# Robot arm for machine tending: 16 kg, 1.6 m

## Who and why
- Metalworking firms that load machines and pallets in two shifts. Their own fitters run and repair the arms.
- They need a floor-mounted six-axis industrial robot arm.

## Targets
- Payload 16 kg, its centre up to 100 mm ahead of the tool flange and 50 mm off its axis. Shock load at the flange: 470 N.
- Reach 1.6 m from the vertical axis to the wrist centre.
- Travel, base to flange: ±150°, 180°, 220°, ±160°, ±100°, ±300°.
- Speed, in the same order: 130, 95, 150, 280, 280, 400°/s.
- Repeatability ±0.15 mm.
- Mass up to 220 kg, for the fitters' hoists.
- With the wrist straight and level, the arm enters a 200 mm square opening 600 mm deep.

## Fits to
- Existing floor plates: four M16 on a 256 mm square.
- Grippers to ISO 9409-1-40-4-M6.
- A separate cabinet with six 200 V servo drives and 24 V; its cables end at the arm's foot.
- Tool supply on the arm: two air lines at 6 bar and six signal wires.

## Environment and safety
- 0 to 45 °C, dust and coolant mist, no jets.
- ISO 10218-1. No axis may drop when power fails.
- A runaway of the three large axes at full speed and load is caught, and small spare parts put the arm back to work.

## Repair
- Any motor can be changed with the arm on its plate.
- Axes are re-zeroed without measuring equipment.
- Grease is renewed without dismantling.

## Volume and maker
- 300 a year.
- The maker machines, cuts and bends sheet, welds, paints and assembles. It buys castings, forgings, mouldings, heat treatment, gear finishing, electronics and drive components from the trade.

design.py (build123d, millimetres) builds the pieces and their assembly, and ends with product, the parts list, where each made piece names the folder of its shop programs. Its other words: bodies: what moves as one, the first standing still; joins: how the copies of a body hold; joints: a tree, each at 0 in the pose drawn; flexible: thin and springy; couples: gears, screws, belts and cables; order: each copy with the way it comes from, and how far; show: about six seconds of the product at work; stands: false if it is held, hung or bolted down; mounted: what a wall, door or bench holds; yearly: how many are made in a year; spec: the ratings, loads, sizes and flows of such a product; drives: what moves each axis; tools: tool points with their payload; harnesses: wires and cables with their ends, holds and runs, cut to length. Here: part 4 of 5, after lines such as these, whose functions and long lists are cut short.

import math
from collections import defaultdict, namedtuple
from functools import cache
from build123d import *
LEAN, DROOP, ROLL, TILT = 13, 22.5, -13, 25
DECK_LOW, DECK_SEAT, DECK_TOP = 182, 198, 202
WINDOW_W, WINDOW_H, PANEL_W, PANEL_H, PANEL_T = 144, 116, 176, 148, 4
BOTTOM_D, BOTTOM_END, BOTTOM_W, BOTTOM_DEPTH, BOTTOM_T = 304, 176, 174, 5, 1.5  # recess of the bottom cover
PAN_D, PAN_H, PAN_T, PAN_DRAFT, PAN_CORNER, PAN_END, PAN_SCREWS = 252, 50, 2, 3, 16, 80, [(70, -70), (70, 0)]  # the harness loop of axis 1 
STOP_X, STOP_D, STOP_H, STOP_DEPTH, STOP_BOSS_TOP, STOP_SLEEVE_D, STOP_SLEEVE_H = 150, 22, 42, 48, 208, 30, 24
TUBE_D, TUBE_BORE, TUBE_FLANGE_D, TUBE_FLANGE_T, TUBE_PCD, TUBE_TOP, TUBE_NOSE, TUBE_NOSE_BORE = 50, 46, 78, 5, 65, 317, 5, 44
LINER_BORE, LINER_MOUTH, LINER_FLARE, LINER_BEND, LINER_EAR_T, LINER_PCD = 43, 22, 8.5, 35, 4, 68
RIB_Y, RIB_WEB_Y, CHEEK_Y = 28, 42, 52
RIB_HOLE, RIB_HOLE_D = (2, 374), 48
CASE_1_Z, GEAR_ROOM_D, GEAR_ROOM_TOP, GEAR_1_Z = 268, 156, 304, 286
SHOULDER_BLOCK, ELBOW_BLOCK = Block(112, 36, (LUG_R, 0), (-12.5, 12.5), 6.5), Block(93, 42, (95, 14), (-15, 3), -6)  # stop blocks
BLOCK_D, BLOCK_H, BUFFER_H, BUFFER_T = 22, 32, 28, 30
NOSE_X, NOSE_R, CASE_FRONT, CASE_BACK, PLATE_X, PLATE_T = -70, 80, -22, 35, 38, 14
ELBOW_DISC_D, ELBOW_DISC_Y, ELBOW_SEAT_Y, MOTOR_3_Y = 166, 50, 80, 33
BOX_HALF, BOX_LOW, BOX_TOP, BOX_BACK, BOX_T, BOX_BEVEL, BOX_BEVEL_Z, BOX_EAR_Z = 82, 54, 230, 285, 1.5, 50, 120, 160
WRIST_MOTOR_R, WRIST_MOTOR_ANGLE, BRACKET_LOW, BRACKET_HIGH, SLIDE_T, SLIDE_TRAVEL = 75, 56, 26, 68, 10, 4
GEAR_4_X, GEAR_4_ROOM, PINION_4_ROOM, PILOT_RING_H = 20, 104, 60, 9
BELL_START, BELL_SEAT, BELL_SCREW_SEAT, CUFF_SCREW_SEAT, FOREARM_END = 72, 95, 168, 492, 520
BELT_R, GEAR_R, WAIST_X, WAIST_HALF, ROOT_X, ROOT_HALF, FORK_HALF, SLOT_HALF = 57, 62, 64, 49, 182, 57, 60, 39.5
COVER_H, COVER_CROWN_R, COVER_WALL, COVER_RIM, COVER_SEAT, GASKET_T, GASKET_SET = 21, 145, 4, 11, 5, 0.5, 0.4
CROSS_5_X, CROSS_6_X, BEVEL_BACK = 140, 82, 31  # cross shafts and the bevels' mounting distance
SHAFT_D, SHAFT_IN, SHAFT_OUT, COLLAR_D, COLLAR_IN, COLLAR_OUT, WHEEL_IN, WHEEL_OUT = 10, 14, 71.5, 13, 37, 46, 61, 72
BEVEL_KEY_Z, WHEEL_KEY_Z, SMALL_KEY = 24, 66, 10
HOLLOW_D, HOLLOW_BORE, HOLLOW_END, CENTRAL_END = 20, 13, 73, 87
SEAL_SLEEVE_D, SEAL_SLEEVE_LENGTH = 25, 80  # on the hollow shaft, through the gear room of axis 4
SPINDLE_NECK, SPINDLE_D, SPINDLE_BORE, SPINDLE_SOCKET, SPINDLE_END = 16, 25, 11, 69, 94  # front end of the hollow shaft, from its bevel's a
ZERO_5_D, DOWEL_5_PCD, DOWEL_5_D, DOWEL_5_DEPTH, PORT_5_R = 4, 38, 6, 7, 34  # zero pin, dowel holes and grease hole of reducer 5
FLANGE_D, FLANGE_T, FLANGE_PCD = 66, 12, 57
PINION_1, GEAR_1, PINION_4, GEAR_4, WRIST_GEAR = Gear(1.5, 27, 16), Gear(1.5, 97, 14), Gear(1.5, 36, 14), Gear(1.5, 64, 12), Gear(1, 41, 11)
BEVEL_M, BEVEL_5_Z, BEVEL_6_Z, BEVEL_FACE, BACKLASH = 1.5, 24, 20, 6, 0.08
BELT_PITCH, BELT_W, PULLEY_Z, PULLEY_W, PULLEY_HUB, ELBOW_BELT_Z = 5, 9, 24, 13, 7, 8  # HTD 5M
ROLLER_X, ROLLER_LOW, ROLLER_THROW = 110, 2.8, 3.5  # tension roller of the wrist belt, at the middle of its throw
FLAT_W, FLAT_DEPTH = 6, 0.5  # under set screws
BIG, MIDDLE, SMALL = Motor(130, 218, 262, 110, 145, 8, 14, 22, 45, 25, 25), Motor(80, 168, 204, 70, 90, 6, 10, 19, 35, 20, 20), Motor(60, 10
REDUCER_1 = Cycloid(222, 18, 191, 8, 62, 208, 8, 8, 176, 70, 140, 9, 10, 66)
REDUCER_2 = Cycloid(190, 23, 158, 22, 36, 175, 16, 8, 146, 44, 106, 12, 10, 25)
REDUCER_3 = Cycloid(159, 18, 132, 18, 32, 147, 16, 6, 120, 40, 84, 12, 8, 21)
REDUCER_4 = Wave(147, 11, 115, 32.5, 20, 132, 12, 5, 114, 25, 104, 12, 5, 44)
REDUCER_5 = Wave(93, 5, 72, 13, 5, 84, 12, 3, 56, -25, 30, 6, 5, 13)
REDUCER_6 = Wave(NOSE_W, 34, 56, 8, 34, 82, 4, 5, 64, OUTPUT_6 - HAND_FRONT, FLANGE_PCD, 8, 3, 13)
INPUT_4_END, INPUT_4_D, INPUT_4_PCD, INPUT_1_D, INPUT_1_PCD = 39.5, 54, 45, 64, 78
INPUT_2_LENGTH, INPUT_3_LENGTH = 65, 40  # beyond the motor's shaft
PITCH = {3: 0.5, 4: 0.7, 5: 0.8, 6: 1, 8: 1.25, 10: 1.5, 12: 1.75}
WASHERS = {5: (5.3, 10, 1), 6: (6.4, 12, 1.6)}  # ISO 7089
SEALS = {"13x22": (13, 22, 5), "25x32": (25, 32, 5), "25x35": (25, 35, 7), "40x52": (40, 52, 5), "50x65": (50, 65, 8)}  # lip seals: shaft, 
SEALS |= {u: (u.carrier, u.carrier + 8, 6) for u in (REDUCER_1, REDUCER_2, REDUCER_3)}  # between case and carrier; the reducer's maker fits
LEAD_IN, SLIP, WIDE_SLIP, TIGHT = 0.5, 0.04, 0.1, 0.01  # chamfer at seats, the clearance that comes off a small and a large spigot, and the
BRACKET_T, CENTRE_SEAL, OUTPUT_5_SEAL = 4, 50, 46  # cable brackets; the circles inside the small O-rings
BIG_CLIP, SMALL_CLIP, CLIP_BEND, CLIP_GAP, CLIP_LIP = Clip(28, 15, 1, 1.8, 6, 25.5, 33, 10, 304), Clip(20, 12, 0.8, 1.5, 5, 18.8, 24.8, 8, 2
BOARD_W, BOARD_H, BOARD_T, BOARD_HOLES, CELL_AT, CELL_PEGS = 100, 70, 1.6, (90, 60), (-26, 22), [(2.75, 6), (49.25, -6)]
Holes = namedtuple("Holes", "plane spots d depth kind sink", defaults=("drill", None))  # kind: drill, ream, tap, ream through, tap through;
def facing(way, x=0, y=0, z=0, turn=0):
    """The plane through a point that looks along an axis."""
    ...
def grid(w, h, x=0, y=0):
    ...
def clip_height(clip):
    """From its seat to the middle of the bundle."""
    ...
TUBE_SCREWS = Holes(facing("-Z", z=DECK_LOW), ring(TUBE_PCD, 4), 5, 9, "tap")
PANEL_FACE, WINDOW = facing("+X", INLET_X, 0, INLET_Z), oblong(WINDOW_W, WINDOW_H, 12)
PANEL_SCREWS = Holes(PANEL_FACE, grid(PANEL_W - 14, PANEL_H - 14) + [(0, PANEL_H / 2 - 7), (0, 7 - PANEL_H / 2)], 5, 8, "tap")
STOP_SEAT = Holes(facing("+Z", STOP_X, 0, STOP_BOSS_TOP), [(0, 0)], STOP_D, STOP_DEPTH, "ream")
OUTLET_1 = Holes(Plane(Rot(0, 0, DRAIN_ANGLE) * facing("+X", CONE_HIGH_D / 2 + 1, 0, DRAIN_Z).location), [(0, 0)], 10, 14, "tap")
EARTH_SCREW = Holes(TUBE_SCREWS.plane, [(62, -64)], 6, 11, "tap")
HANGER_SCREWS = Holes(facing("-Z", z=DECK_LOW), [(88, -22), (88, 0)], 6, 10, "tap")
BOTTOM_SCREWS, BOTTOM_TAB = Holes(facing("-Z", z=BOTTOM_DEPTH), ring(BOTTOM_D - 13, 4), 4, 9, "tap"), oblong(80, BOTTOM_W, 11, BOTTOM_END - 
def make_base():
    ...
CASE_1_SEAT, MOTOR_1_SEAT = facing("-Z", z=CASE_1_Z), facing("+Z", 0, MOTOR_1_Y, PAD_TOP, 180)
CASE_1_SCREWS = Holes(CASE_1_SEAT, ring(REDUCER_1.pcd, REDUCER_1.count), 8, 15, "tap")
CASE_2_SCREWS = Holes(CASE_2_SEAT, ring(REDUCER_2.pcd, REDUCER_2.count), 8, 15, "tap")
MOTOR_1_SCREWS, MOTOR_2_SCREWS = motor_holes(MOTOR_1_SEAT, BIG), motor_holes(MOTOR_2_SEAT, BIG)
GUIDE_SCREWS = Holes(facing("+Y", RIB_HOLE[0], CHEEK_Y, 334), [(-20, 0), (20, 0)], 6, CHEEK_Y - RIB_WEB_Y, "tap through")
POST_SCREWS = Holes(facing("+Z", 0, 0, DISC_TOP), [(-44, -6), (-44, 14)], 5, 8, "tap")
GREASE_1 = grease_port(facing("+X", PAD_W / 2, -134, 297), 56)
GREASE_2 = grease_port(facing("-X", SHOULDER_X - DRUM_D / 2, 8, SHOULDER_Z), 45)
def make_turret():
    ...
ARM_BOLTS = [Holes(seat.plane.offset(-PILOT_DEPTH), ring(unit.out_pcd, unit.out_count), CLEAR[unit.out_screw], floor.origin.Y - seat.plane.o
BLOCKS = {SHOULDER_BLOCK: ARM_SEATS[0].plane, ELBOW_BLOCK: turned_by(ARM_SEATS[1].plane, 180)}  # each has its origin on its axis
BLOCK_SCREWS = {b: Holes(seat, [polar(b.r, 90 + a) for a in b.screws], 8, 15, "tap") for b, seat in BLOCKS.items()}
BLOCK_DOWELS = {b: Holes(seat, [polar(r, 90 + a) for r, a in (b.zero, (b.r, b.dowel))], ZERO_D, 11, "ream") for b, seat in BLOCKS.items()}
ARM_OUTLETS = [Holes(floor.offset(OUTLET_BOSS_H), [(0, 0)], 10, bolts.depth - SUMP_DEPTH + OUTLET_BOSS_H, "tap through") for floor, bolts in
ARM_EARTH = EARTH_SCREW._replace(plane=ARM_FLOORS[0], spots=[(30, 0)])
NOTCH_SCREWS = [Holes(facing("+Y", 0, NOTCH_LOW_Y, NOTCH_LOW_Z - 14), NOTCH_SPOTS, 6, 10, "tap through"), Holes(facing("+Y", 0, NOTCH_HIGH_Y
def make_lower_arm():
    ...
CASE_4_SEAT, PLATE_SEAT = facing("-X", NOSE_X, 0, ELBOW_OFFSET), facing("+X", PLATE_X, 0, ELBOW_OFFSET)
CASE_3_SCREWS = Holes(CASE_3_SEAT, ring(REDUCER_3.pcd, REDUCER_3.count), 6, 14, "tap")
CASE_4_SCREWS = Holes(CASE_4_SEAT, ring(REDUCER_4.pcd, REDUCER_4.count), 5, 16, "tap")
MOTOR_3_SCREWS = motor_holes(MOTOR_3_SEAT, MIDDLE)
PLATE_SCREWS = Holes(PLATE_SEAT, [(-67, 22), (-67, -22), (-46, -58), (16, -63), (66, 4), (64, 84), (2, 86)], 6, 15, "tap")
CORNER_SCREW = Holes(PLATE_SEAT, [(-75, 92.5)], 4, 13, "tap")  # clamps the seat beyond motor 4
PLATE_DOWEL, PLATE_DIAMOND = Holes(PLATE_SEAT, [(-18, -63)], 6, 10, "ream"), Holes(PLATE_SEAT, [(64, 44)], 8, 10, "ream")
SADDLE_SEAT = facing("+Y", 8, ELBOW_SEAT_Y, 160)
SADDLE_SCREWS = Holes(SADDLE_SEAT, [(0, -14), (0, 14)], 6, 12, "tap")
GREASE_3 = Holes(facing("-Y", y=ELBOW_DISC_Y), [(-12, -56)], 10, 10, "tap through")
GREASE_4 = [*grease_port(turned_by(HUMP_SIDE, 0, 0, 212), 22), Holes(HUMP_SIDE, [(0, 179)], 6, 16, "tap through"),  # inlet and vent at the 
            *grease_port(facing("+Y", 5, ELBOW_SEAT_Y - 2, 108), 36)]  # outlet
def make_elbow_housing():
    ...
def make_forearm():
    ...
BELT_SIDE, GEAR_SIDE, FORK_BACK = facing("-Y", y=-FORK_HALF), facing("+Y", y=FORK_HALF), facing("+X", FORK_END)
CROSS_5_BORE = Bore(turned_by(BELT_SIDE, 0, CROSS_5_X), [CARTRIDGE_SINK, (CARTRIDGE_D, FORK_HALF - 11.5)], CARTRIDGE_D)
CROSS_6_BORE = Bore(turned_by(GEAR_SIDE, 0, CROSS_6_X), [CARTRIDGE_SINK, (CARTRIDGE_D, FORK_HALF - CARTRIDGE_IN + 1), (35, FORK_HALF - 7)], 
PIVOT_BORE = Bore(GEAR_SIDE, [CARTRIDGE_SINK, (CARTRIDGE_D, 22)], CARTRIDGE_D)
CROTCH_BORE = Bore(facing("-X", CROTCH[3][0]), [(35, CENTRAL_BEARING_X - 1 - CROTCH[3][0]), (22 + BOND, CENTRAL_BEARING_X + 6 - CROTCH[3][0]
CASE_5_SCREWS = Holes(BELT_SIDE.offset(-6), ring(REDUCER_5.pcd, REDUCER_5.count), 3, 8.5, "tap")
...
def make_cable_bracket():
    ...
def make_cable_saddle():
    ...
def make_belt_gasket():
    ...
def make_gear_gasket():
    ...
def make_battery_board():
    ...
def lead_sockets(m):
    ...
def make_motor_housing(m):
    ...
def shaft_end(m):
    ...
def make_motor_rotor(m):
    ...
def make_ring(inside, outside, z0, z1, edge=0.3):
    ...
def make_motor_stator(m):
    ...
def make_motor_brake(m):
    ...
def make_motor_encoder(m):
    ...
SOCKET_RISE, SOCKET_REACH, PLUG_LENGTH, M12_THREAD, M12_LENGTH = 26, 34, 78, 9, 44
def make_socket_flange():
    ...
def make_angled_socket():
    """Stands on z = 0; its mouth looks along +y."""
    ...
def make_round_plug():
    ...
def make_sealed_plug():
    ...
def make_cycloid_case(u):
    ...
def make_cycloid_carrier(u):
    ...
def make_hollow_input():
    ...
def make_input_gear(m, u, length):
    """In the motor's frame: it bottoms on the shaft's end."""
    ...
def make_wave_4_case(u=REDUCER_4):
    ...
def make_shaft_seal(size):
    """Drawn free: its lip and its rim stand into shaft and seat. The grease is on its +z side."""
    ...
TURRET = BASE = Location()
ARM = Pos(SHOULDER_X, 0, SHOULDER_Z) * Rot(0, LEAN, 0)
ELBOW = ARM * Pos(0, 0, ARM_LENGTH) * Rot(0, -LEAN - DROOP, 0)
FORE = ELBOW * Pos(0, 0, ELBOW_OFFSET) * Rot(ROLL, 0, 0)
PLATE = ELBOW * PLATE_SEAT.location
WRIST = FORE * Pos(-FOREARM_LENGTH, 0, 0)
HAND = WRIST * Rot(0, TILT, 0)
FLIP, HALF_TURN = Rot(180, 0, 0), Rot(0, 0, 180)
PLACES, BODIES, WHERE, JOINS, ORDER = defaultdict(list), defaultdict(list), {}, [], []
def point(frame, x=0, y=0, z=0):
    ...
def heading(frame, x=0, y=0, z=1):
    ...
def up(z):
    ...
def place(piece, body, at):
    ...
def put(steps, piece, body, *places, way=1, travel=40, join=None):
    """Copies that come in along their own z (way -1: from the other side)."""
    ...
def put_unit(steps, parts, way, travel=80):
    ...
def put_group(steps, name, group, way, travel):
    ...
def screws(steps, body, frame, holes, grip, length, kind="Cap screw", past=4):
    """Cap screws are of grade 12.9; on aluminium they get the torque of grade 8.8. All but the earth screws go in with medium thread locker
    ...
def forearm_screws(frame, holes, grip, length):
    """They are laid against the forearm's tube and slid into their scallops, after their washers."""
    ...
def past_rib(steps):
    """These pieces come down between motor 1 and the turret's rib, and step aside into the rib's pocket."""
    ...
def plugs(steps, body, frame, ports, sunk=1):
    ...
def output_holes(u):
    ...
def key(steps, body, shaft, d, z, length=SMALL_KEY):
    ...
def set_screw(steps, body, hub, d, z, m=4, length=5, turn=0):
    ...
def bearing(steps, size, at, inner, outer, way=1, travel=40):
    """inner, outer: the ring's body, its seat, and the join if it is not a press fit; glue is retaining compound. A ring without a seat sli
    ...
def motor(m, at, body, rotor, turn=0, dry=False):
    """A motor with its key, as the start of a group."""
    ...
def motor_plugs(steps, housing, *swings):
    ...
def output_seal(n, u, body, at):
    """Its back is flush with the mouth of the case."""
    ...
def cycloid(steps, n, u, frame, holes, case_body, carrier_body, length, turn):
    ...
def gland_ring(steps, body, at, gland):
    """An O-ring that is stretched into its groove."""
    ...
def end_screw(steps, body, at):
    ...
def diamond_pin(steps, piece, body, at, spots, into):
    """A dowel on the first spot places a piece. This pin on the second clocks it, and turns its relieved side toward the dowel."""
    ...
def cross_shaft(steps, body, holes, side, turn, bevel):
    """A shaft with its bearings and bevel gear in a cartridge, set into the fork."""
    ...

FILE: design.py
def build_axis_1():
    put(ORDER, "Base", "base", BASE)
    put(ORDER, "Stop pin", "base", STOP_SEAT.plane.location, join=("Base-1", "glue"))
    put(ORDER, "Stop sleeve", "base", STOP_SEAT.plane.location * up(STOP_H - STOP_SLEEVE_H), join=("Stop pin-1", "glue"))
    plugs(ORDER, "base", BASE, [OUTLET_1], 4)
    turret = []
    put(turret, "Turret", "turret", TURRET)
    put(turret, "Seal 50x65", "turret", up(GEAR_ROOM_TOP + 8) * FLIP, travel=70, join=("Turret-1", "press"))
    reducer, at, gear = [], CASE_1_SEAT.location, up(GEAR_1_Z) * Rot(0, 0, -90)
    put_unit(reducer, [("Reducer 1 case", "turret", at), ("Reducer 1 carrier", "base", at), ("Reducer 1 input", "centre gear", at * Rot(0, 0, 90)), output_seal(1, REDUCER_1, "turret", at)], None)
    put(reducer, f"O ring {REDUCER_1.body + 2}", "turret", at * up(0.75), way=-1)
    put(reducer, f"O ring {BIG.pilot + 2}", "base", at * up(REDUCER_1.face - 0.75))
    put(reducer, "Centre gear", "centre gear", gear)
    screws(reducer, "centre gear", gear, CENTRE_GEAR_BOLTS._replace(d=5), 0, 16)
    put_group(turret, "reducer 1", reducer, [0, 0, -1], 70)
    screws(turret, "turret", TURRET, CASE_1_SCREWS, REDUCER_1.thick, 30)
    put_group(ORDER, "turret", turret, [0, 0, 1], 100)
    screws(ORDER, "base", at, output_holes(REDUCER_1), DECK_SEAT - DECK_LOW, 30)
    put(ORDER, f"O ring {CENTRE_SEAL + 2}", "base", up(DECK_LOW + 0.75), way=-1, travel=200)
    put(ORDER, "Cable tube", "base", up(DECK_LOW), way=-1, travel=330)
    screws(ORDER, "base", BASE, TUBE_SCREWS, TUBE_FLANGE_T, 12)
    put(ORDER, "Tube liner", "base", up(DECK_LOW - TUBE_FLANGE_T), way=-1, travel=330)
    screws(ORDER, "base", up(DECK_LOW), LINER_SCREWS, LINER_EAR_T, 8, past=DECK_LOW)
    group, shaft, housing = motor(BIG, MOTOR_1_SEAT.location, "turret", "rotor 1", 180 / PINION_1.z - 90)
    pinion = put(group, "Turret pinion", "rotor 1", WHERE[shaft] * up(PINION_1_Z), way=-1)
    put(group, "Turret pinion washer", "rotor 1", WHERE[shaft] * shaft_end(BIG).plane.location)
    screws(group, "rotor 1", WHERE[shaft], shaft_end(BIG), PINION_1_WASHER_T, 20)
    set_screw(group, "rotor 1", pinion, BIG.shaft, PINION_1_SET.plane.origin.Z, 6, 6)
    put_group(ORDER, "motor 1", group, [0, 0, 1], 80)
    screws(ORDER, "turret", TURRET, MOTOR_1_SCREWS, BIG.flange, BIG.bolt, past=BIG.length)
    motor_plugs(ORDER, housing, -30, -26)
    plugs(ORDER, "turret", TURRET, GREASE_1 + GREASE_2)


def input_motor(n, m, frame, holes, body, length):
    group, shaft, housing = motor(m, frame * holes.plane.location, body, f"rotor {n}")
    put(group, f"Reducer {n} input gear", f"rotor {n}", WHERE[shaft], way=-1)
    put(group, f"Cap screw M6x{length + 15}", f"rotor {n}", WHERE[shaft] * up(-m.reach - length) * FLIP, travel=90)
    put_group(ORDER, f"motor {n}", group, heading(WHERE[housing]), 130)
    screws(ORDER, body, frame, holes, m.flange, m.bolt, past=m.length)
    return housing


def build_axis_2():
    at = cycloid(ORDER, 2, REDUCER_2, TURRET, CASE_2_SCREWS, "turret", "lower arm", 35, LEAN)
    motor_plugs(ORDER, input_motor(2, BIG, TURRET, MOTOR_2_SCREWS, "turret", INPUT_2_LENGTH), -24, -30)
    put(ORDER, "Cable post", "turret", POST_SCREWS.plane.location, travel=10)
    past_rib(ORDER[-1:])
    screws(ORDER, "turret", TURRET, POST_SCREWS, BRACKET_T, 10)
    put(ORDER, "Cable guide", "turret", GUIDE_SCREWS.plane.location)
    screws(ORDER, "turret", TURRET, GUIDE_SCREWS, BRACKET_T, 12)
    arm = []
    put(arm, "Lower arm", "lower arm", ARM)
    plugs(arm, "lower arm", ARM, ARM_OUTLETS)
    for piece, block, dowels in zip(("Stop block", "Elbow stop block"), BLOCKS, (2, 1)):  # the elbow's two pins stand too far apart to be both round
        seat, spots = ARM * BLOCKS[block].location, BLOCK_DOWELS[block].spots
        put(arm, "Dowel 10x20", "lower arm", *[seat * Pos(x, y, -10) for x, y in spots[:dowels]], join=("Lower arm-1", "press"))
        if dowels == 1:
            diamond_pin(arm, "Diamond pin 10", "lower arm", seat, spots, "Lower arm-1")
        copy = put(arm, piece, "lower arm", seat)
        screws(arm, "lower arm", ARM, BLOCK_SCREWS[block], BLOCK_H - block_holes(block)[0].sink[1], 35)
        for way, side in (("+X", 1), ("-X", -1)):
            put(arm, "Stop pad", "lower arm", seat * Rot(0, 0, -side * block.angle / 2) * facing(way, 0, block.r, BLOCK_H / 2).location, join=(copy, "glue"))
    put_group(ORDER, "lower arm", arm, [0, 1, 0], 100)
    screws(ORDER, "lower arm", at, output_holes(REDUCER_2), ARM_BOLTS[0].depth, 35, "Painted screw")


def build_axis_3():
    elbow = []
    put(elbow, "Elbow housing", "elbow", ELBOW)
    plugs(elbow, "elbow", ELBOW, [GREASE_3, *GREASE_4])
    at = cycloid(elbow, 3, REDUCER_3, ELBOW, CASE_3_SCREWS, "elbow", "lower arm", 30, LEAN + DROOP)
    put_group(ORDER, "elbow", elbow, [0, -1, 0], 100)
    screws(ORDER, "lower arm", at, output_holes(REDUCER_3), ARM_BOLTS[1].depth, 25, "Painted screw")
    housing = input_motor(3, MIDDLE, ELBOW, MOTOR_3_SCREWS, "elbow", INPUT_3_LENGTH)
    for piece, mouth in zip(("Power plug M12", "Encoder plug M12"), lead_sockets(MIDDLE)):
        put(ORDER, piece, "elbow", WHERE[housing] * mouth.location, travel=M12_THREAD + 2)
    for holes in NOTCH_SCREWS:
        put(ORDER, "Cable bracket", "lower arm", ARM * holes.plane.location)
        screws(ORDER, "lower arm", ARM, holes, BRACKET_T, 12, "Button screw")
    put(ORDER, "Cable saddle", "elbow", ELBOW * SADDLE_SEAT.location)
    screws(ORDER, "elbow", ELBOW, SADDLE_SCREWS, BRACKET_T, 12, "Button screw")


def build_axis_4():
    at, seat = ELBOW * CASE_4_SEAT.location, PLATE * MOTOR_4_SCREWS.plane.location
    output, gear = FORE * facing("-X", NOSE_X).location, PLATE * up(NOSE_X + INPUT_4_END - PLATE_X) * Rot(0, 0, 180 - WRIST_MOTOR_ANGLE)
    put(ORDER, f"O ring {REDUCER_4.body + 2}", "elbow", at * up(0.75))
    put_unit(ORDER, [("Reducer 4 case", "elbow", at), ("Reducer 4 output", "forearm", output), ("Reducer 4 input", "wave 4", gear * up(-INPUT_4_END) * FLIP)], heading(at))
    screws(ORDER, "elbow", ELBOW, CASE_4_SCREWS, REDUCER_4.thick, 25)
    group = []
    sleeve_gear = put(group, "Sleeve gear", "wave 4", gear)
    put(group, "Seal 25x32", "wave 4", gear * up(LEAD_IN), way=-1, join=(sleeve_gear, "press"))
    put_group(ORDER, "sleeve gear", group, heading(gear), 90)
    screws(ORDER, "wave 4", gear, Holes(Plane.XY, SLEEVE_GEAR_BOLTS.spots, 4, 6), 6, 12)
    put(ORDER, "Dowel 6x20", "elbow", PLATE * Pos(*PLATE_DOWEL.spots[0], -9), join=("Elbow housing-1", "press"))
    diamond_pin(ORDER, "Diamond pin 6 on 8", "elbow", PLATE, PLATE_PINS.spots, "Elbow housing-1")
    plate = put(ORDER, "Motor plate", "elbow", PLATE, travel=80)  # metal on metal, over a bead of anaerobic flange sealant round both gears
    screws(ORDER, "elbow", ELBOW, PLATE_SCREWS, PLATE_T - PLATE_BOLTS.sink[1], 20)
    screws(ORDER, "elbow", ELBOW, CORNER_SCREW, PLATE_T, 25)
    put(ORDER, "Seal 25x32", "elbow", PLATE * up(SEALS["25x32"][2]) * FLIP, way=-1, join=(plate, "press"))
    group, shaft, _ = motor(SMALL, seat * HALF_TURN, "elbow", "rotor 4", 180 / PINION_4.z - WRIST_MOTOR_ANGLE)
    put(group, "Pilot ring", "elbow", seat, way=-1)
    gland_ring(group, "elbow", seat, PILOT_RING_GLAND)
    pinion = put(group, "Forearm pinion", "rotor 4", WHERE[shaft] * up(GEAR_4_X - 1 - PLATE_X - PLATE_T), way=-1)
    put(group, "Pinion washer", "rotor 4", WHERE[pinion] * FLIP)
    put(group, "Button screw M5x16", "rotor 4", WHERE[pinion] * FLIP * up(1.5))
    put_group(ORDER, "motor 4", group, heading(PLATE), 80)
    screws(ORDER, "elbow", PLATE, MOTOR_4_SCREWS, SMALL.flange, 20, past=SMALL.length)
    put(ORDER, "Forearm", "forearm", FORE * facing("-X").location)
    forearm_screws(output, output_holes(REDUCER_4), BELL_SCREW_SEAT - BELL_SEAT, 80)


def build_long_shafts(wrist):
    back = heading(WRIST, 1, 0, 0)
    central, apex = [], WRIST * facing("+X", CROSS_6_X, turn=180 / BEVEL_6_Z).location
    shaft = put(central, "Central shaft", "central shaft", apex * up(SHAFT_IN))
    put(central, "Shaft circlip 10", "central shaft", WHERE[shaft] * up(CENTRAL_CLIP), way=-1)
    bearing(central, "6900", apex * up(BEVEL_BACK), ("central shaft", shaft), ("forearm", "Wrist fork-1", "glue"), -1)
    key(central, "central shaft", shaft, SHAFT_D, CENTRAL_KEYS[0])
    set_screw(central, "central shaft", put(central, "Bevel gear 20", "central shaft", apex, way=-1), SHAFT_D, BEVEL_KEY_Z)
    put_group(wrist, "central shaft", central, heading(WRIST, -1, 0, 0), 950)
    put(wrist, "Sealing cap", "forearm", WRIST * CROTCH_BORE.plane.location * up(-7.5), travel=140, join=("Wrist fork-1", "press"))
    hollow, apex = [], WRIST * facing("+X", CROSS_5_X, turn=180 / BEVEL_5_Z).location
    shaft = put(hollow, "Hollow shaft", "hollow shaft", apex * up(SPINDLE_SOCKET))
    for seat in NEEDLE_SEATS:
        put(hollow, "Needle bearing", "hollow shaft", WHERE[shaft] * seat.plane.location * up(-seat.depth), travel=seat.depth + 10, join=(shaft, "press"))
    spindle = put(hollow, "Bevel spindle", "hollow shaft", apex, way=-1, join=(shaft, "press"))
    bearing(hollow, "6004", apex * up(BEVEL_BACK), ("hollow shaft", spindle), ("forearm", "Wrist fork-1"), -1)
    bevel = put(hollow, "Hollow bevel gear", "hollow shaft", apex, way=-1, join=(spindle, "press"))  # up to the bearing, and locked by a set screw on a flat
    set_screw(hollow, "hollow shaft", bevel, SPINDLE_NECK - 2 * FLAT_DEPTH, BEVEL_KEY_Z)
    put_group(wrist, "hollow shaft", hollow, back, 720)
    retainer = put(wrist, "Seal retainer", "forearm", WRIST * RETAINER_SCREWS.plane.location, travel=700)
    screws(wrist, "forearm", WRIST, RETAINER_SCREWS, 5, 12)
    put(wrist, "Seal 25x35", "forearm", WHERE[retainer] * up(9.5) * FLIP, way=-1, travel=700, join=(retainer, "press"))
    put(wrist, "Seal sleeve", "hollow shaft", WHERE[shaft] * up(HOLLOW_SEAT - SEAL_SLEEVE_LENGTH), travel=120, join=(shaft, "glue"))  # set by a gauge from the shaft's end; the compound also seals under it


def build_wrist():
    wrist = []
    put(wrist, "Wrist fork", "forearm", WRIST)
    plugs(wrist, "forearm", WRIST, FORK_PORTS, 2)
    put(wrist, "Dowel 6x20", "forearm", WRIST * FORK_BACK.location * Pos(*FORK_DOWEL.spots[0], -9), join=("Wrist fork-1", "press"))
    build_long_shafts(wrist)
    hand = []
    put(hand, "Tilting housing", "hand", HAND)
    plugs(hand, "hand", HAND, HAND_PORTS)
    bearing(hand, "6808", HAND * HAND_PIVOT_BORE.plane.location * up(-PIVOT_SEAT), ("forearm", None), ("hand", "Tilting housing-1", "glue"))
    put(hand, "Seal 40x52", "hand", HAND * HAND_PIVOT_BORE.plane.location * FLIP, way=-1, join=("Tilting housing-1", "press"))
    # The pilot centres the hand on reducer 5; both pins are relieved toward it, and take torque only
    put(hand, "Diamond pin 6 on 4", "hand", *[HAND * HAND_DOWELS.plane.location * Pos(x, y) for x, y in HAND_DOWELS.spots], join=("Tilting housing-1", "press"))
    put_group(wrist, "hand", hand, heading(WRIST, -1, 0, 0), 130)
    case, output, wave = WRIST * CASE_5_SCREWS.plane.location, HAND * CASE_5_SCREWS.plane.location, WRIST * facing("-Y").location
    put(wrist, f"O ring {OUTPUT_5_SEAL + 2}", "hand", output * up(REDUCER_5.face + 0.75))
    put_unit(wrist, [("Reducer 5 case", "forearm", case), ("Reducer 5 output", "hand", output), ("Reducer 5 input", "wave 5", wave)], heading(case))
    screws(wrist, "forearm", WRIST, CASE_5_SCREWS, REDUCER_5.thick, 12)
    screws(wrist, "hand", output, output_holes(REDUCER_5), HAND_BOLTS.depth, 12)
    key(wrist, "wave 5", "Reducer 5 input-1", SHAFT_D, WHEEL_KEY_Z)
    cross_5 = cross_shaft(wrist, "cross shaft 5", CARTRIDGE_SCREWS[0], CROSS_5_BORE.plane, 0, "Bevel gear 24")
    cross_6 = cross_shaft(wrist, "cross shaft 6", CARTRIDGE_SCREWS[1], CROSS_6_BORE.plane, 0, "Bevel gear 20")
    pivot = cross_shaft(wrist, "pivot shaft", CARTRIDGE_SCREWS[2], PIVOT_BORE.plane, 0, "Bevel gear 20")
    for piece, body, at in (("Wrist pulley", "cross shaft 5", cross_5), ("Wrist pulley", "wave 5", wave), ("Wrist gear", "cross shaft 6", cross_6), ("Wrist gear", "pivot shaft", pivot)):
        put(wrist, piece, body, at * up(WHEEL_IN))
        end_screw(wrist, body, at)
    wrist.append({"put": [place("Wrist belt", "forearm", wave * up(WHEEL_IN))], "in_place": "wound"})  # the endless belt slides on together with both pulleys
    roller, at = [], WRIST * ROLLER_PLANE.location
    eccentric = put(roller, "Belt eccentric", "forearm", at)
    for z in (ROLLER_LOW, (ROLLER_LOW + ROLLER_TOP) / 2):
        inner, _ = put_unit(roller, [("Bearing 6702 inner", "forearm", at * up(z)), ("Bearing 6702 outer", f"belt roller {len(PLACES['Bearing 6702 outer']) + 1}", at * up(z))], heading(at), 15)
        JOINS.append([inner, eccentric, "glue"])
    put_group(wrist, "belt roller", roller, heading(at), 20)
    screws(wrist, "forearm", WRIST, ROLLER_SCREW, ROLLER_TOP, 20, "Button screw")
    stud = WRIST * IDLER_PLANE.location
    put(wrist, "Idler stud", "forearm", stud)
    idler = []
    put(idler, "Idler gear", "idler", stud * up(WHEEL_IN - FORK_HALF))
    bearing(idler, "6000", stud * up(2), ("forearm", "Idler stud-1"), ("idler", "Idler gear-1", "glue"), -1)
    put_group(wrist, "idler", idler, heading(stud), 30)
    put(wrist, "End washer", "forearm", stud * up(10))
    screws(wrist, "forearm", WRIST, IDLER_SCREW, 11, 20)
    reducer, case, wave = [], HAND * CASE_6_SEAT.location, HAND * facing("-X", turn=180 / BEVEL_6_Z + TILT).location
    put_unit(reducer, [("Reducer 6 case", "hand", case), ("Reducer 6 output", "flange", case), ("Reducer 6 bearing", "input bearing 6", case), ("Reducer 6 input", "wave 6", wave)], None)
    put(reducer, f"O ring {REDUCER_6.body + 2}", "hand", case * up(0.75), way=-1, travel=60)
    key(reducer, "wave 6", "Reducer 6 input-1", SHAFT_D, BEVEL_KEY_Z)
    set_screw(reducer, "wave 6", put(reducer, "Bevel gear 20", "wave 6", wave, way=-1), SHAFT_D, BEVEL_KEY_Z)
    put_group(wrist, "reducer 6", reducer, heading(case), 70)
    screws(wrist, "hand", HAND, CASE_6_SCREWS, REDUCER_6.thick - 9, 35)
    put(wrist, "Tool flange", "flange", case * up(REDUCER_6.face))
    screws(wrist, "flange", case, output_holes(REDUCER_6), FLANGE_T - FLANGE_BOLTS.sink[1], 12)
    put(wrist, "O ring 7", "forearm", WRIST * CASE_5_SCREWS.plane.location * Pos(PORT_5_R, 0, REDUCER_5.thick + 1.2))
    for side, holes, port in (("Belt", COVER_SCREWS[0], BELT_COVER_PORT), ("Gear", COVER_SCREWS[1], GEAR_COVER_PORT)):
        at = WRIST * holes.plane.location
        put(wrist, f"{side} gasket", "forearm", at)
        put(wrist, f"{side} cover", "forearm", at * up(GASKET_SET))
        screws(wrist, "forearm", WRIST, holes, GASKET_SET + COVER_SEAT, 12, "Painted screw")
        plugs(wrist, "forearm", at * up(GASKET_SET), [port])
    put_group(ORDER, "wrist", wrist, heading(WRIST, -1, 0, 0), 650)
    forearm_screws(WRIST, CUFF_SCREWS, FOREARM_END - CUFF_SCREW_SEAT, 45)

def build_wrist_motors():
    hollow, central, bracket = WHERE["Hollow shaft-1"], WHERE["Central shaft-1"] * up(-CENTRAL_FRONT), PLATE * up(PLATE_T)
    bearing(ORDER, "6804", hollow * up(HOLLOW_SEAT), ("hollow shaft", "Hollow shaft-1"), ("elbow", None), travel=60)  # up to the seal sleeve
    pulley = put(ORDER, "Shaft pulley", "hollow shaft", hollow * up(SHAFT_PULLEY_Z))
    for turn in PULLEY_SCREWS:
        set_screw(ORDER, "hollow shaft", pulley, HOLLOW_D - 2 * FLAT_DEPTH, -PULLEY_HUB / 2, turn=turn)
    ORDER.append({"put": [place("Elbow belt", "elbow", bracket * up(ELBOW_BELT_Z) * Rot(0, 0, WRIST_MOTOR_ANGLE))], "in_place": "wound"})  # hung over the pulley's flange
    key(ORDER, "central shaft", "Central shaft-1", SHAFT_D, CENTRAL_KEYS[1])
    coupling = put(ORDER, "Coupling", "central shaft", central * up(COUPLING_X))
    set_screw(ORDER, "central shaft", coupling, SHAFT_D, COUPLING_SCREWS[SHAFT_D])
    put(ORDER, "Motor bracket", "elbow", bracket, travel=140)
    screws(ORDER, "elbow", PLATE, BRACKET_SCREWS, BRACKET_LOW, 40)
    slide = bracket * up(BRACKET_LOW)
    group, shaft, _ = motor(SMALL, slide * MOTOR_5_SCREWS.plane.location * HALF_TURN, "elbow", "rotor 5", dry=True)
    pulley = put(group, "Motor pulley", "rotor 5", WHERE[shaft] * up(ELBOW_BELT_Z + PULLEY_W - BRACKET_LOW - SLIDE_T) * FLIP)
    set_screw(group, "rotor 5", pulley, SMALL.shaft, -PULLEY_HUB / 2)
    put(group, "Motor slide", "elbow", slide, way=-1)
    screws(group, "elbow", slide, MOTOR_5_SCREWS, SMALL.flange, SMALL.bolt, past=SMALL.length)
    put_group(ORDER, "motor 5", group, heading(PLATE), 60)  # its pulley has no flanges, and enters the belt while that is slack
    put(ORDER, "Set screw M4x20", "elbow", bracket * JACK_SCREW.plane.location * up(20 + JACK_SCREW.plane.origin.Y - SLIDE_EDGE), travel=18)
    put(ORDER, "Washer M6", "elbow", *[slide * Pos(x, y, SLIDE_T) for x, y in SLIDE_SCREWS.spots], travel=SMALL.length)
    screws(ORDER, "elbow", PLATE, SLIDE_SCREWS, BRACKET_LOW + SLIDE_T + WASHERS[6][2], 50, past=SMALL.length)
    group, _, _ = motor(SMALL, bracket * MOTOR_6_SCREWS.plane.location, "elbow", "central shaft", ROLL + 180 / BEVEL_6_Z, dry=True)
    put_group(ORDER, "motor 6", group, heading(PLATE), 130)
    screws(ORDER, "elbow", bracket, MOTOR_6_SCREWS, SMALL.flange, SMALL.bolt, past=SMALL.length)
    set_screw(ORDER, "central shaft", coupling, SMALL.shaft, COUPLING_SCREWS[SMALL.shaft])


def air_fittings(steps, body, places, t):
    put(steps, "Air fitting", body, *places)
    put(steps, "Fitting nut", body, *[at * up(-t) * FLIP for at in places], travel=16)


def cable_clips(body, frame, holes, clip):
    """They are closed round the laid harness."""
    at, legs = frame * holes.plane.location, 2 * clip.t + CLIP_GAP
    for x, y in holes.spots:
        put_unit(ORDER, [(f"Cable clip {clip.d} {part}", body, at * Pos(0, y)) for part in ("band", "lining")], heading(at), 20)
        put(ORDER, f"Washer M{clip.screw}", body, at * Pos(x, y, legs))
    screws(ORDER, body, frame, holes, legs + WASHERS[clip.screw][2], 10)


def build_boxes():
    hanger = []
    put(hanger, "Board hanger", "base", up(DECK_LOW))
    put(hanger, "Standoff", "base", *[BOARD * Pos(x, y, -10) for x, y in grid(*BOARD_HOLES)], way=-1, join=("Board hanger-1", "press"))
    put(hanger, "Battery board", "base", BOARD)
    screws(hanger, "base", BOARD, Holes(Plane.XY, grid(*BOARD_HOLES), 3, 6), BOARD_T, 6, "Button screw")
    put_group(ORDER, "board", hanger, [0, 0, -1], 200)
    screws(ORDER, "base", BASE, HANGER_SCREWS, BRACKET_T, 12, past=DECK_LOW)
    put(ORDER, "Lead carrier", "elbow", ELBOW, way=heading(ELBOW, 1, 0, 0), travel=170)
    screws(ORDER, "elbow", WHERE["Motor bracket-1"], CARRIER_SCREWS, BRACKET_T, 12)
    cable_clips("base", WHERE["Board hanger-1"], HANGER_CLIPS, BIG_CLIP)
    cable_clips("turret", WHERE["Cable post-1"], POST_CLIP, BIG_CLIP)
    past_rib(ORDER[-3:])
    cable_clips("elbow", ELBOW, CARRIER_CLIP, SMALL_CLIP)
    panel, at = [], PANEL_FACE.location
    put(panel, "Connector panel", "base", at)
    put(panel, "Inlet socket", "base", *[at * Pos(x, y, PANEL_T) for x, y in INLET_SOCKETS])
    screws(panel, "base", at, INLET_SCREWS, 4, 8)
    air_fittings(panel, "base", [at * Pos(x, y, PANEL_T) for x, y in INLET_AIR], PANEL_T)
    box, side = [], lambda x, z: ELBOW * facing("-Y", x, -BOX_HALF, z).location
    put(box, "Box cover", "elbow", ELBOW)
    put(box, "Box tray", "elbow", ELBOW, way=-1, join=("Box cover-1", "weld"))  # TIG seams, dressed
    put(box, "Cable hood", "elbow", ELBOW * up(BOX_TOP), join=("Box cover-1", "weld"))
    for spots, sheet in ((LID_SCREWS[:2], "Box cover-1"), (LID_SCREWS[2:], "Box tray-1")):
        put(box, "Clinch nut", "elbow", *[ELBOW * facing("-X", BOX_BACK - BOX_T, y, z).location for y, z in spots], travel=10, join=(sheet, "press"))
    put(box, "Grommet", "elbow", ELBOW * up(BOX_TOP - BOX_T), way=heading(ELBOW, -1, 0, 0), travel=150, join=("Box cover-1", "glue"))
    stud = WHERE[put(box, "Earth stud", "elbow", ELBOW * Pos(*BOX_EARTH, BOX_LOW), way=-1, travel=15, join=("Box tray-1", "press"))]
    air_fittings(box, "elbow", [side(*p) for p in AIR_PORTS], BOX_T)
    put(box, "Signal socket", "elbow", side(*SIGNAL_PORT) * up(-BOX_T), way=-1)
    screws(box, "elbow", side(*SIGNAL_PORT), Holes(Plane.XY, grid(SIGNAL_PITCH, SIGNAL_PITCH), 3, 3), 0, 6, "Button screw")
    put_group(ORDER, "box", box, heading(ELBOW, 1, 0, 0), 320)
    for holes in BOX_SCREWS:
        screws(ORDER, "elbow", PLATE, holes, BOX_T + BOX_PLAY, 8, "Button screw")
    for body, frame, holes in (("base", BASE, EARTH_SCREW), ("lower arm", ARM, ARM_EARTH)):  # on the ring terminals of the earth wires
        put(ORDER, "Earth lock washer", body, frame * holes.plane.location * Pos(*holes.spots[0], 1), travel=DECK_LOW + 10 if body == "base" else 30)
        screws(ORDER, body, frame, holes, 1.7, 10, past=DECK_LOW if body == "base" else 20)
    put(ORDER, "Lock washer M4", "elbow", stud * up(BOX_T + 1), travel=15)
    put(ORDER, "Nut M4", "elbow", stud * up(BOX_T + 1.5), travel=15)
    put_group(ORDER, "panel", panel, [1, 0, 0], 40)
    screws(ORDER, "base", BASE, PANEL_SCREWS, PANEL_T, 10)
    bottom, seat = [], up(BOTTOM_DEPTH)
    put(bottom, "Bottom cover", "base", BOTTOM_SCREWS.plane.location)
    put(bottom, "Glide pan", "base", seat)
    screws(bottom, "base", seat, PAN_HOLES._replace(d=4), BOTTOM_T, 8, "Button screw")
    for piece, z in (("End washer", PAN_T), ("Nut M4", PAN_T + 1)):
        put(bottom, piece, "base", *[seat * Pos(x, y, z) for x, y in PAN_SCREWS])
    put_group(ORDER, "bottom", bottom, [0, 0, -1], PAN_H + 10)
    screws(ORDER, "base", BASE, BOTTOM_SCREWS, BOTTOM_T, 8, "Button screw")
    lid = facing("+X", BOX_BACK)
    put(ORDER, "Box lid", "elbow", ELBOW * lid.location)
    put(ORDER, "Lock washer M4", "elbow", *[ELBOW * lid.location * Pos(y, z, BOX_T) for y, z in LID_SCREWS])  # their teeth cut through the coat and earth the lid
    screws(ORDER, "elbow", ELBOW, Holes(lid, LID_SCREWS, 4, 4), BOX_T + 0.5, 8, "Button screw")


BOARD = facing("+Y", BOARD_AT[0], HANGER_Y + 10 - BRACKET_T, BOARD_AT[1]).location
for build in (build_axis_1, build_axis_2, build_axis_3, build_axis_4, build_wrist, build_wrist_motors, build_boxes):
    build()


def copies(piece, shape):
    return [at * shape for at in PLACES[piece]]


def threads(*patterns):
    return [{"male": False, "d": h.d, "pitch": PITCH[h.d], "from": point(h.plane.location, x, y), "to": point(h.plane.location, x, y, -h.depth)} for h in patterns for x, y in h.spots]


def thread(male, d, pitch, start, end):
    return [{"male": male, "d": d, "pitch": pitch, "from": start, "to": end}]


def hub_threads(shaft, turns):
    return [t for turn in turns for t in thread(False, 4, PITCH[4], *[point(Rot(0, 0, turn), 0, shaft / 2 + wall, -PULLEY_HUB / 2) for wall in (5, 0)])]


def made(folder, material, finish):
    return {"folder": folder, "material": material, "finish": finish}


def bought(name, material, finish, grams, tapped=()):
    return {"bought": name, "material": material, "finish": finish, "grams": grams, **({"threads": tapped} if tapped else {})}


def hinge(name, on, moves, frame, limits=None):
    return {"name": name, "type": "hinge", "on": on, "moves": moves, "at": point(frame), "axis": heading(frame), **({"range": limits} if limits else {})}


def couple(follows, drive, ratio, follower, driver, **more):
    return {"follows": follows, "drive": drive, **({"ratio": ratio} if ratio else {}), "between": [follower, driver], **more}


# ======================================================================== Wiring
# The cabinet holds the six servo drives, the 24 V supply and the safety relay; its cables end at the two inlets.
#   200 V three-phase from each drive: motors 1 and 2 take 9.5 A, motor 3 takes 5.3 A, motors 4 to 6 take 2.8 A, and three times that for seconds
#   24 V from each drive's brake output, with the motor's wires: 0.9, 0.5 and 0.3 A; without it the springs apply the brakes
#   5 V from one supply, fused at 1 A: 0.1 A an encoder, and its serial pair to the drive's feedback input, by way of the battery board
#   Each encoder cable's screen has a pin of its own in every plug; the board joins the screens to the base through its four screws
#   3.6 V, 30 uA an encoder, from the lithium cell on that board, through a blocking diode and 100 ohms
#   Earth: a wire each to the base, the lower arm and the elbow box, and a core to each motor's frame, which is bolted to the bare seat of its link
#   24 V, fused at 1 A, and four signals for the tool, and two air lines, to the side of the elbow box
#   Each drive trips on its motor's overload. The stop buttons and the gate open two channels of the safety relay, which cuts the drives and the brake supply.
MOTOR_CABLES = {BIG: (2.5, 9.5, 0.9), MIDDLE: (1, 5.3, 0.5), SMALL: (0.5, 2.8, 0.3)}  # mm2, motor amps, brake amps
AXES = dict(enumerate((BIG, BIG, MIDDLE, SMALL, SMALL, SMALL), 1))
POWER_PINS = {BIG: (1, 2, 6, 3, 4, 5), MIDDLE: (1, 2, 3, 6, 4, 5)}  # U, V, W, earth, brake plus and minus: the earth contact is the third of an M23 power insert, and the sixth of an M-coded M12
MOTOR_COLOURS, SIGNAL_COLOURS = ("red", "white", "blue", "green-yellow", "brown", "black"), ("red", "black", "blue", "violet", "orange", "white")
ENCODER_COLOURS = (*SIGNAL_COLOURS[:4], "screen", *SIGNAL_COLOURS[4:])


def encoder_nets(axis):
    return ["+5V", "GND", f"SD{axis}P", f"SD{axis}N", "SCREEN", "BAT", "GND"]


def end_on(copy, by, plane, **more):
    at = WHERE[copy] * plane.location
    return {"on": copy, "by": by, "at": point(at), "out": heading(at), "row": heading(at, 1, 0, 0), **more}


def ring_on(copy, m, at, out):
    return {"on": copy, "by": f"ring M{m}", "at": point(at), "out": heading(at, *out), "row": heading(at)}


def hold(frame, at, along, tie=None):
    return {"at": point(frame, *at), "along": heading(frame, *along), **({"tie": tie} if tie else {})}


def clipped(clip, k):
    copy = f"Cable clip {clip.d} lining-{k}"
    return {**hold(WHERE[copy], (0, 0, clip_height(clip)), (0, 1, 0)), "by": copy, "after": copy}


def led(frame, *spots):
    return [point(frame, *spot) for spot in spots]


def cable(kind, start, end, nets, first, second, colours, amps):
    return {"kind": kind, "from": start, "to": end, "cores": [[net, str(first + k), str(second + k), colours[k], amps[k]] for k, net in enumerate(nets)]}


ENDS = {**{name: end_on(f"Inlet socket-{k}", "heavy-duty 42", facing("-Z", z=-8), on="Connector panel-1", drawn=f"Inlet socket-{k}", amps=16, mm2=2.5, keyed="coding pins", fitted_in_place=True)
           for k, name in enumerate(("power", "signals"), 1)},
        "earth": ring_on("Base-1", 6, EARTH_SCREW.plane.location * Pos(*EARTH_SCREW.spots[0]), (1, 1, 0)),
        "arm earth": ring_on("Lower arm-1", 6, ARM * ARM_EARTH.plane.location * Pos(*ARM_EARTH.spots[0]), (-1, -1, 0)),
        "box earth": {**ring_on("Earth stud-1", 4, WHERE["Earth stud-1"] * up(BOX_T), (0, 1, 0)), "after": "@box"},
        "tool": end_on("Signal socket-1", "JST XA 6", facing("-Z", z=-12), after="@box"),  # it latches; the lines that end on the box are plugged behind the lid
        **{ref: {"board": "Battery board-1", "ref": ref, "keyed": "by lead length and marker sleeve", "fitted_in_place": True} for ref in ("J1", "J2", "J3")},
        **{f"air{k}": end_on(f"Air fitting-{k}", "fitting", facing("-Z", z=-14), **({"after": "@box"} if k > 2 else {})) for k in range(1, 5)}}
for k, name in enumerate(("m1", "e1", "m2", "e2"), 1):
    ENDS[name] = {**end_on(f"Motor plug-{k}", "M23 6" if name[0] == "m" else "M23 9", Plane.XY.offset(PLUG_LENGTH)), "on": f"Motor socket-{k}", "drawn": f"Motor plug-{k}", "keyed": "power and signal inserts differ", "fitted_in_place": True}
for name, plug, by in (("m3", "Power plug M12-1", "M12 power 6"), ("e3", "Encoder plug M12-1", "M12 8")):
    ENDS[name] = {**end_on(plug, by, Plane.XY.offset(M12_LENGTH)), "on": "Motor 80 housing-1", "drawn": plug, "fitted_in_place": True}
for k, n in enumerate((4, 5, 6), 1):
    for name, by, mouth in zip((f"m{n}", f"e{n}"), ("Mini-Fit 2x3", "Micro-Fit 2x4"), lead_sockets(SMALL)):
        ENDS[name] = end_on(f"Motor 60 housing-{k}", by, mouth, keyed="by lead length and marker sleeve")


def bracket_ties(name, copy):
    """The harness lies under the bracket's tongue."""
    knee = WHERE[copy] * Pos(0, BRACKET_KNEE, 2 * BRACKET_T) * Rot(BRACKET_ANGLE, 0, 0)
    return {f"{name} {k}": hold(knee, (0, v, -22), (0, 1, 0), copy) for k, v in enumerate(BRACKET_TIES, 1)}


def tied(name, ties):
    """The run from the first tie of a tongue to its last."""
    return [f"{name} 1", *[step for k in range(1, len(ties)) for step in (ties[k] - ties[k - 1], f"{name} {k + 1}")]]


HOLDS = {"foot": clipped(BIG_CLIP, 1), "loop": clipped(BIG_CLIP, 2), "post": clipped(BIG_CLIP, 3), "box": clipped(SMALL_CLIP, 1),
         "fork 1": hold(TURRET, (-80, -112, 352), (0, 1, 0)), "fork 2": hold(TURRET, (-28, 4, 455), (-1, 0, 2)),
         **{f"guide {k}": hold(TURRET, (RIB_HOLE[0], CHEEK_Y + 2 * BRACKET_T + v, 372), (0, 1, 0), "Cable guide-1") for k, v in enumerate(GUIDE_TIES, 1)},
         **bracket_ties("low", "Cable bracket-1"), **bracket_ties("high", "Cable bracket-2"),
         **{f"saddle {k}": hold(ELBOW, (-46, ELBOW_SEAT_Y + 2 * BRACKET_T + v, 230), (0, 1, 0), "Cable saddle-1") for k, v in enumerate(SADDLE_TIES, 1)},
         "nose": hold(ELBOW, (-46, 45, 234), (0, 1, 0)),
         "ear": {**hold(ELBOW, (-13, -72, 143), (0, 0, 1), "Box cover-1"), "after": "@box"},
         "back": hold(ELBOW, (CARRIER_X + BRACKET_T + 9, 0, CARRIER_TIE_Z), (0, 0, 1), "Lead carrier-1"),
         **{f"shelf {n}": hold(ELBOW, (x, y, CARRIER_LOW + 6), (1, 0, 0), "Lead carrier-1") for n, (x, y) in CARRIER_TIES.items()}}
RUNS = [{"via": ["foot", 150, "power"], "cover": "braid"}, ["foot", 180, "signals"], ["foot", 185, "air1"], ["foot", 178, "air2"], ["foot", 158, [105, 15, 75], "J2"], ["foot", 153, [120, 20, 80], "J3"],
        ["signals", 200, [150, 10, 130], [140, 55, 135], [105, 60, 135], "J1"], ["power", 205, [140, 15, 85], [122, 40, 135], "earth"],
        {"via": ["foot", CLIP_PITCH, "loop", 610, [-15, -32, 56], [-72, -20, 48], [-86, 34, 38], [-44, 76, 32], [8, 60, 42], [12, 20, 92], [0, 0, 165], [0, 0, 260], "post"],
         "cover": "sleeve"},  # greased wires, loose in the sleeve: a turn round the glide pan, then up axis 1
        {"via": ["post", 190, [-40, -12, 372], [-76, -50, 368], "fork 1"], "cover": "sleeve"}, {"via": ["fork 1", 110, "m1"], "cover": "orange sleeve"}, ["fork 1", 190, [-82, -178, 385], "e1"],
        {"via": ["post", 130, "fork 2"], "cover": "sleeve"}, {"via": ["fork 2", 140, "m2"], "cover": "orange sleeve"}, ["fork 2", 230, [-75, -40, 500], "e2"],
        {"via": ["post", 120, [RIB_HOLE[0], 47, RIB_HOLE[1]], "guide 1"], "cover": "sleeve"},
        {"via": [*tied("guide", GUIDE_TIES), 615, [0, 220, 372], [-40, 320, 330], [-120, 345, 270], [-180, 280, 310], *tied("low", BRACKET_TIES)[::-1],
                 680, *led(ARM, (0, 152, 90), (0, 172, 330), (0, 160, 590)), *tied("high", BRACKET_TIES),
                 550, *led(ARM, (0, 275, 800)), *led(ELBOW, (-30, 200, 225)), *tied("saddle", SADDLE_TIES)[::-1], 50, "nose"], "cover": "white sleeve"},
        ["low 1", 110, "arm earth"],
        {"via": ["nose", 205, *led(ELBOW, (-54, -25, 232), (-44, -66, 206), (-13, -70, 168)), "ear"], "cover": "sleeve"},
        {"via": ["ear", 129, *led(ELBOW, (-13, -66, 70)), "m3"], "cover": "sleeve"}, {"via": ["ear", 133, *led(ELBOW, (-2, -66, 70)), "e3"], "cover": "sleeve"},
        {"via": ["nose", 264, *led(ELBOW, (-15, 5, 244), (50, 0, 250), (110, 0, 243)), "box", 104, *led(ELBOW, (244, -2, 198)), "back"], "cover": "ties"},
        ["box", 54, "m6"], ["box", 68, "e6"],
        ["box", 126, *led(ELBOW, (238, -20, 208), (264, -40, 190)), "air3"], ["box", 150, *led(ELBOW, (240, -16, 208), (270, -26, 175)), "air4"],
        {"via": ["back", 125, *led(ELBOW, (254, -28, 114)), "shelf 4"], "cover": "sleeve"}, ["shelf 4", 79, "m4"], ["shelf 4", 69, "e4"],
        {"via": ["back", 93, *led(ELBOW, (256, 28, 116)), "shelf 5"], "cover": "sleeve"}, ["shelf 5", 78, "m5"], ["shelf 5", 68, "e5"],
        ["back", 110, *led(ELBOW, (268, -20, 108)), "tool"], ["back", 125, *led(ELBOW, (264, 0, 85)), "box earth"]]
CABLES = [cable("6x0.14 screened robot cable", "signals", "tool", ["+24V", "0V", "IN1", "IN2", "OUT1", "OUT2"], 31, 1, SIGNAL_COLOURS, [1, 1, 0.01, 0.01, 0.5, 0.5]),
          *[{"kind": "blue PU hose 6x4", "d": 6, "from": f"air{k}", "to": f"air{k + 2}"} for k in (1, 2)]]
WIRES = [["PE", f"power.{pin}", f"{end}.1", f"{mm2} mm2 flex 600 V green-yellow", 0] for pin, end, mm2 in ((37, "earth", 2.5), (38, "arm earth", 1), (39, "box earth", 1))]
for n, m in AXES.items():
    mm2, amps, brake = MOTOR_CABLES[m]
    nets, loads = [f"U{n}", f"V{n}", f"W{n}", "PE", f"BRAKE{n}+", f"BRAKE{n}-"], [amps] * 3 + [0, brake, brake]
    if m is not SMALL:  # fine-stranded single wires in a sleeve: a jacketed cable of this size would not bear the twist of axis 1
        WIRES += [[net, f"power.{6 * n - 5 + k}", f"m{n}.{POWER_PINS[m][k]}", f"{mm2 if k < 4 else 0.5} mm2 flex 600 V {MOTOR_COLOURS[k]}", loads[k]] for k, net in enumerate(nets)]
    else:
        CABLES.append(cable(f"orange 6x{mm2} robot cable", "power", f"m{n}", nets, 6 * n - 5, 1, MOTOR_COLOURS, loads))
    CABLES += [cable("green 6x0.14 screened robot cable", "J2" if n < 4 else "J3", f"e{n}", encoder_nets(n), 7 * ((n - 1) % 3) + 1, 1, ENCODER_COLOURS, [0.1, 0.1] + [0.01] * 5),
               cable("green 4x0.14 screened cable", "signals", "J1", encoder_nets(n)[:5], 5 * n - 4, 5 * n - 4, ENCODER_COLOURS, [0.1, 0.1] + [0.01] * 3)]
LAID_AFTER = f"Cap screw M5x12-{len(PLACES['Cap screw M5x12'])}"  # the lead carrier's last screw: the wrist motors are plugged before the box goes on
HARNESSES = [{"name": "Arm", "after": LAID_AFTER, "ends": ENDS, "holds": HOLDS, "runs": RUNS, "wires": WIRES, "cables": CABLES}]


if __name__ == "__main__":
    assembly = Compound(children=[
        *copies("Base", make_base()),  # Base
        *copies("Turret", make_turret()),  # Turret
        *copies("Lower arm", make_lower_arm()),  # Lower arm
        *copies("Elbow housing", make_elbow_housing()),  # Elbow housing
        *copies("Forearm", make_forearm()),  # Forearm
        *copies("Wrist fork", make_wrist_fork()),  # Wrist fork
        *copies("Belt cover", make_belt_cover()),  # Belt cover
        *copies("Gear cover", make_gear_cover()),  # Gear cover
        *copies("Tilting housing", make_tilting_housing()),  # Tilting housing
        *copies("Tool flange", make_tool_flange()),  # Tool flange
        *copies("Cable tube", make_cable_tube()),  # Cable tube
        *copies("Centre gear", make_centre_gear()),  # Centre gear
        *copies("Turret pinion", make_turret_pinion()),  # Turret pinion
        *copies("Forearm pinion", make_forearm_pinion()),  # Forearm pinion
        *copies("Sleeve gear", make_sleeve_gear()),  # Sleeve gear
        *copies("Wrist gear", make_wrist_gear()),  # Wrist gear
        *copies("Idler gear", make_idler_gear()),  # Idler gear
        *copies("Idler stud", make_idler_stud()),  # Idler stud
        *copies("Hub spacer", make_hub_spacer()),  # Hub spacer
        *copies("Seal retainer", make_seal_retainer()),  # Seal retainer
        *copies("Bevel spindle", make_bevel_spindle()),  # Bevel spindle
        *copies("Stop pin", make_stop_pin()),  # Stop pin
        *copies("Belt eccentric", make_belt_eccentric()),  # Belt eccentric
        *copies("Bearing cartridge", make_bearing_cartridge()),  # Bearing cartridge
        *copies("Cross shaft", make_cross_shaft()),  # Cross shaft
        *copies("Hollow shaft", make_hollow_shaft()),  # Hollow shaft
        *copies("Central shaft", make_central_shaft()),  # Central shaft
        *copies("Motor plate", make_motor_plate()),  # Motor plate
        *copies("Motor bracket", make_motor_bracket()),  # Motor bracket
        *copies("Stop block", make_stop_block(SHOULDER_BLOCK)),  # Stop block
        *copies("Box cover", make_box_cover()),  # Box cover
        *copies("Box tray", make_box_tray()),  # Box tray
        *copies("Box lid", make_box_lid()),  # Box lid
        *copies("Cable hood", make_cable_hood()),  # Cable hood
        *copies("Connector panel", make_connector_panel()),  # Connector panel
        *copies("Board hanger", make_board_hanger()),  # Board hanger
        *copies("Bottom cover", make_bottom_cover()),  # Bottom cover
        *copies("Cable post", make_cable_post()),  # Cable post
        *copies("Cable guide", make_cable_guide()),  # Cable guide
        *copies("Cable bracket", make_cable_bracket()),  # Cable bracket
        *copies("Cable saddle", make_cable_saddle()),  # Cable saddle
        *copies("Belt gasket", make_belt_gasket()),  # Belt gasket
        *copies("Gear gasket", make_gear_gasket()),  # Gear gasket
        *copies("Stop pad", make_stop_pad()),  # Stop pad
        *copies("Stop sleeve", make_stop_sleeve()),  # Stop sleeve
        *copies("Elbow stop block", make_stop_block(ELBOW_BLOCK)),  # Elbow stop block
        *copies("Tube liner", make_tube_liner()),  # Tube liner
        *copies("Pilot ring", make_pilot_ring()),  # Pilot ring
        *copies("Motor slide", make_motor_slide()),  # Motor slide
        *copies("Seal sleeve", make_seal_sleeve()),  # Seal sleeve
        *copies("Glide pan", make_glide_pan()),  # Glide pan
        *copies("Lead carrier", make_lead_carrier()),  # Lead carrier
        *copies("Battery board", make_battery_board()),  # Battery board
        *copies("Motor 130 housing", make_motor_housing(BIG)),  # Motor 130 housing
        *copies("Motor 130 stator", make_motor_stator(BIG)),  # Motor 130 stator
        *copies("Motor 130 rotor", make_motor_rotor(BIG)),  # Motor 130 rotor
        *copies("Motor 130 brake", make_motor_brake(BIG)),  # Motor 130 brake
        *copies("Motor 130 encoder", make_motor_encoder(BIG)),  # Motor 130 encoder
        *copies("Motor 80 housing", make_motor_housing(MIDDLE)),  # Motor 80 housing
        *copies("Motor 80 stator", make_motor_stator(MIDDLE)),  # Motor 80 stator
        *copies("Motor 80 rotor", make_motor_rotor(MIDDLE)),  # Motor 80 rotor
        *copies("Motor 80 brake", make_motor_brake(MIDDLE)),  # Motor 80 brake
        *copies("Motor 80 encoder", make_motor_encoder(MIDDLE)),  # Motor 80 encoder
        *copies("Motor 60 housing", make_motor_housing(SMALL)),  # Motor 60 housing
        *copies("Motor 60 stator", make_motor_stator(SMALL)),  # Motor 60 stator
        *copies("Motor 60 rotor", make_motor_rotor(SMALL)),  # Motor 60 rotor
        *copies("Motor 60 brake", make_motor_brake(SMALL)),  # Motor 60 brake
        *copies("Motor 60 encoder", make_motor_encoder(SMALL)),  # Motor 60 encoder
        *copies("Motor socket", make_angled_socket()),  # Motor socket
        *copies("Motor socket flange", make_socket_flange()),  # Motor socket flange
        *copies("Motor plug", make_round_plug()),  # Motor plug
        *copies("Power plug M12", make_sealed_plug()),  # Power plug M12
        *copies("Encoder plug M12", make_sealed_plug()),  # Encoder plug M12
        *copies("Motor cap", make_ring(0, 31, 0, 1)),  # Motor cap
        *copies("Reducer 1 case", make_cycloid_case(REDUCER_1)),  # Reducer 1 case
        *copies("Reducer 1 carrier", make_cycloid_carrier(REDUCER_1)),  # Reducer 1 carrier
        *copies("Reducer 1 seal", make_shaft_seal(REDUCER_1)),  # Reducer 1 seal
        *copies("Reducer 1 input", make_hollow_input()),  # Reducer 1 input
        *copies("Reducer 2 case", make_cycloid_case(REDUCER_2)),  # Reducer 2 case
        *copies("Reducer 2 carrier", make_cycloid_carrier(REDUCER_2)),  # Reducer 2 carrier
        *copies("Reducer 2 seal", make_shaft_seal(REDUCER_2)),  # Reducer 2 seal
        *copies("Reducer 2 input gear", make_input_gear(BIG, REDUCER_2, INPUT_2_LENGTH)),  # Reducer 2 input gear
        *copies("Reducer 3 case", make_cycloid_case(REDUCER_3)),  # Reducer 3 case
        *copies("Reducer 3 carrier", make_cycloid_carrier(REDUCER_3)),  # Reducer 3 carrier
        *copies("Reducer 3 seal", make_shaft_seal(REDUCER_3)),  # Reducer 3 seal
        *copies("Reducer 3 input gear", make_input_gear(MIDDLE, REDUCER_3, INPUT_3_LENGTH)),  # Reducer 3 input gear
        *copies("Reducer 4 case", make_wave_4_case()),  # Reducer 4 case
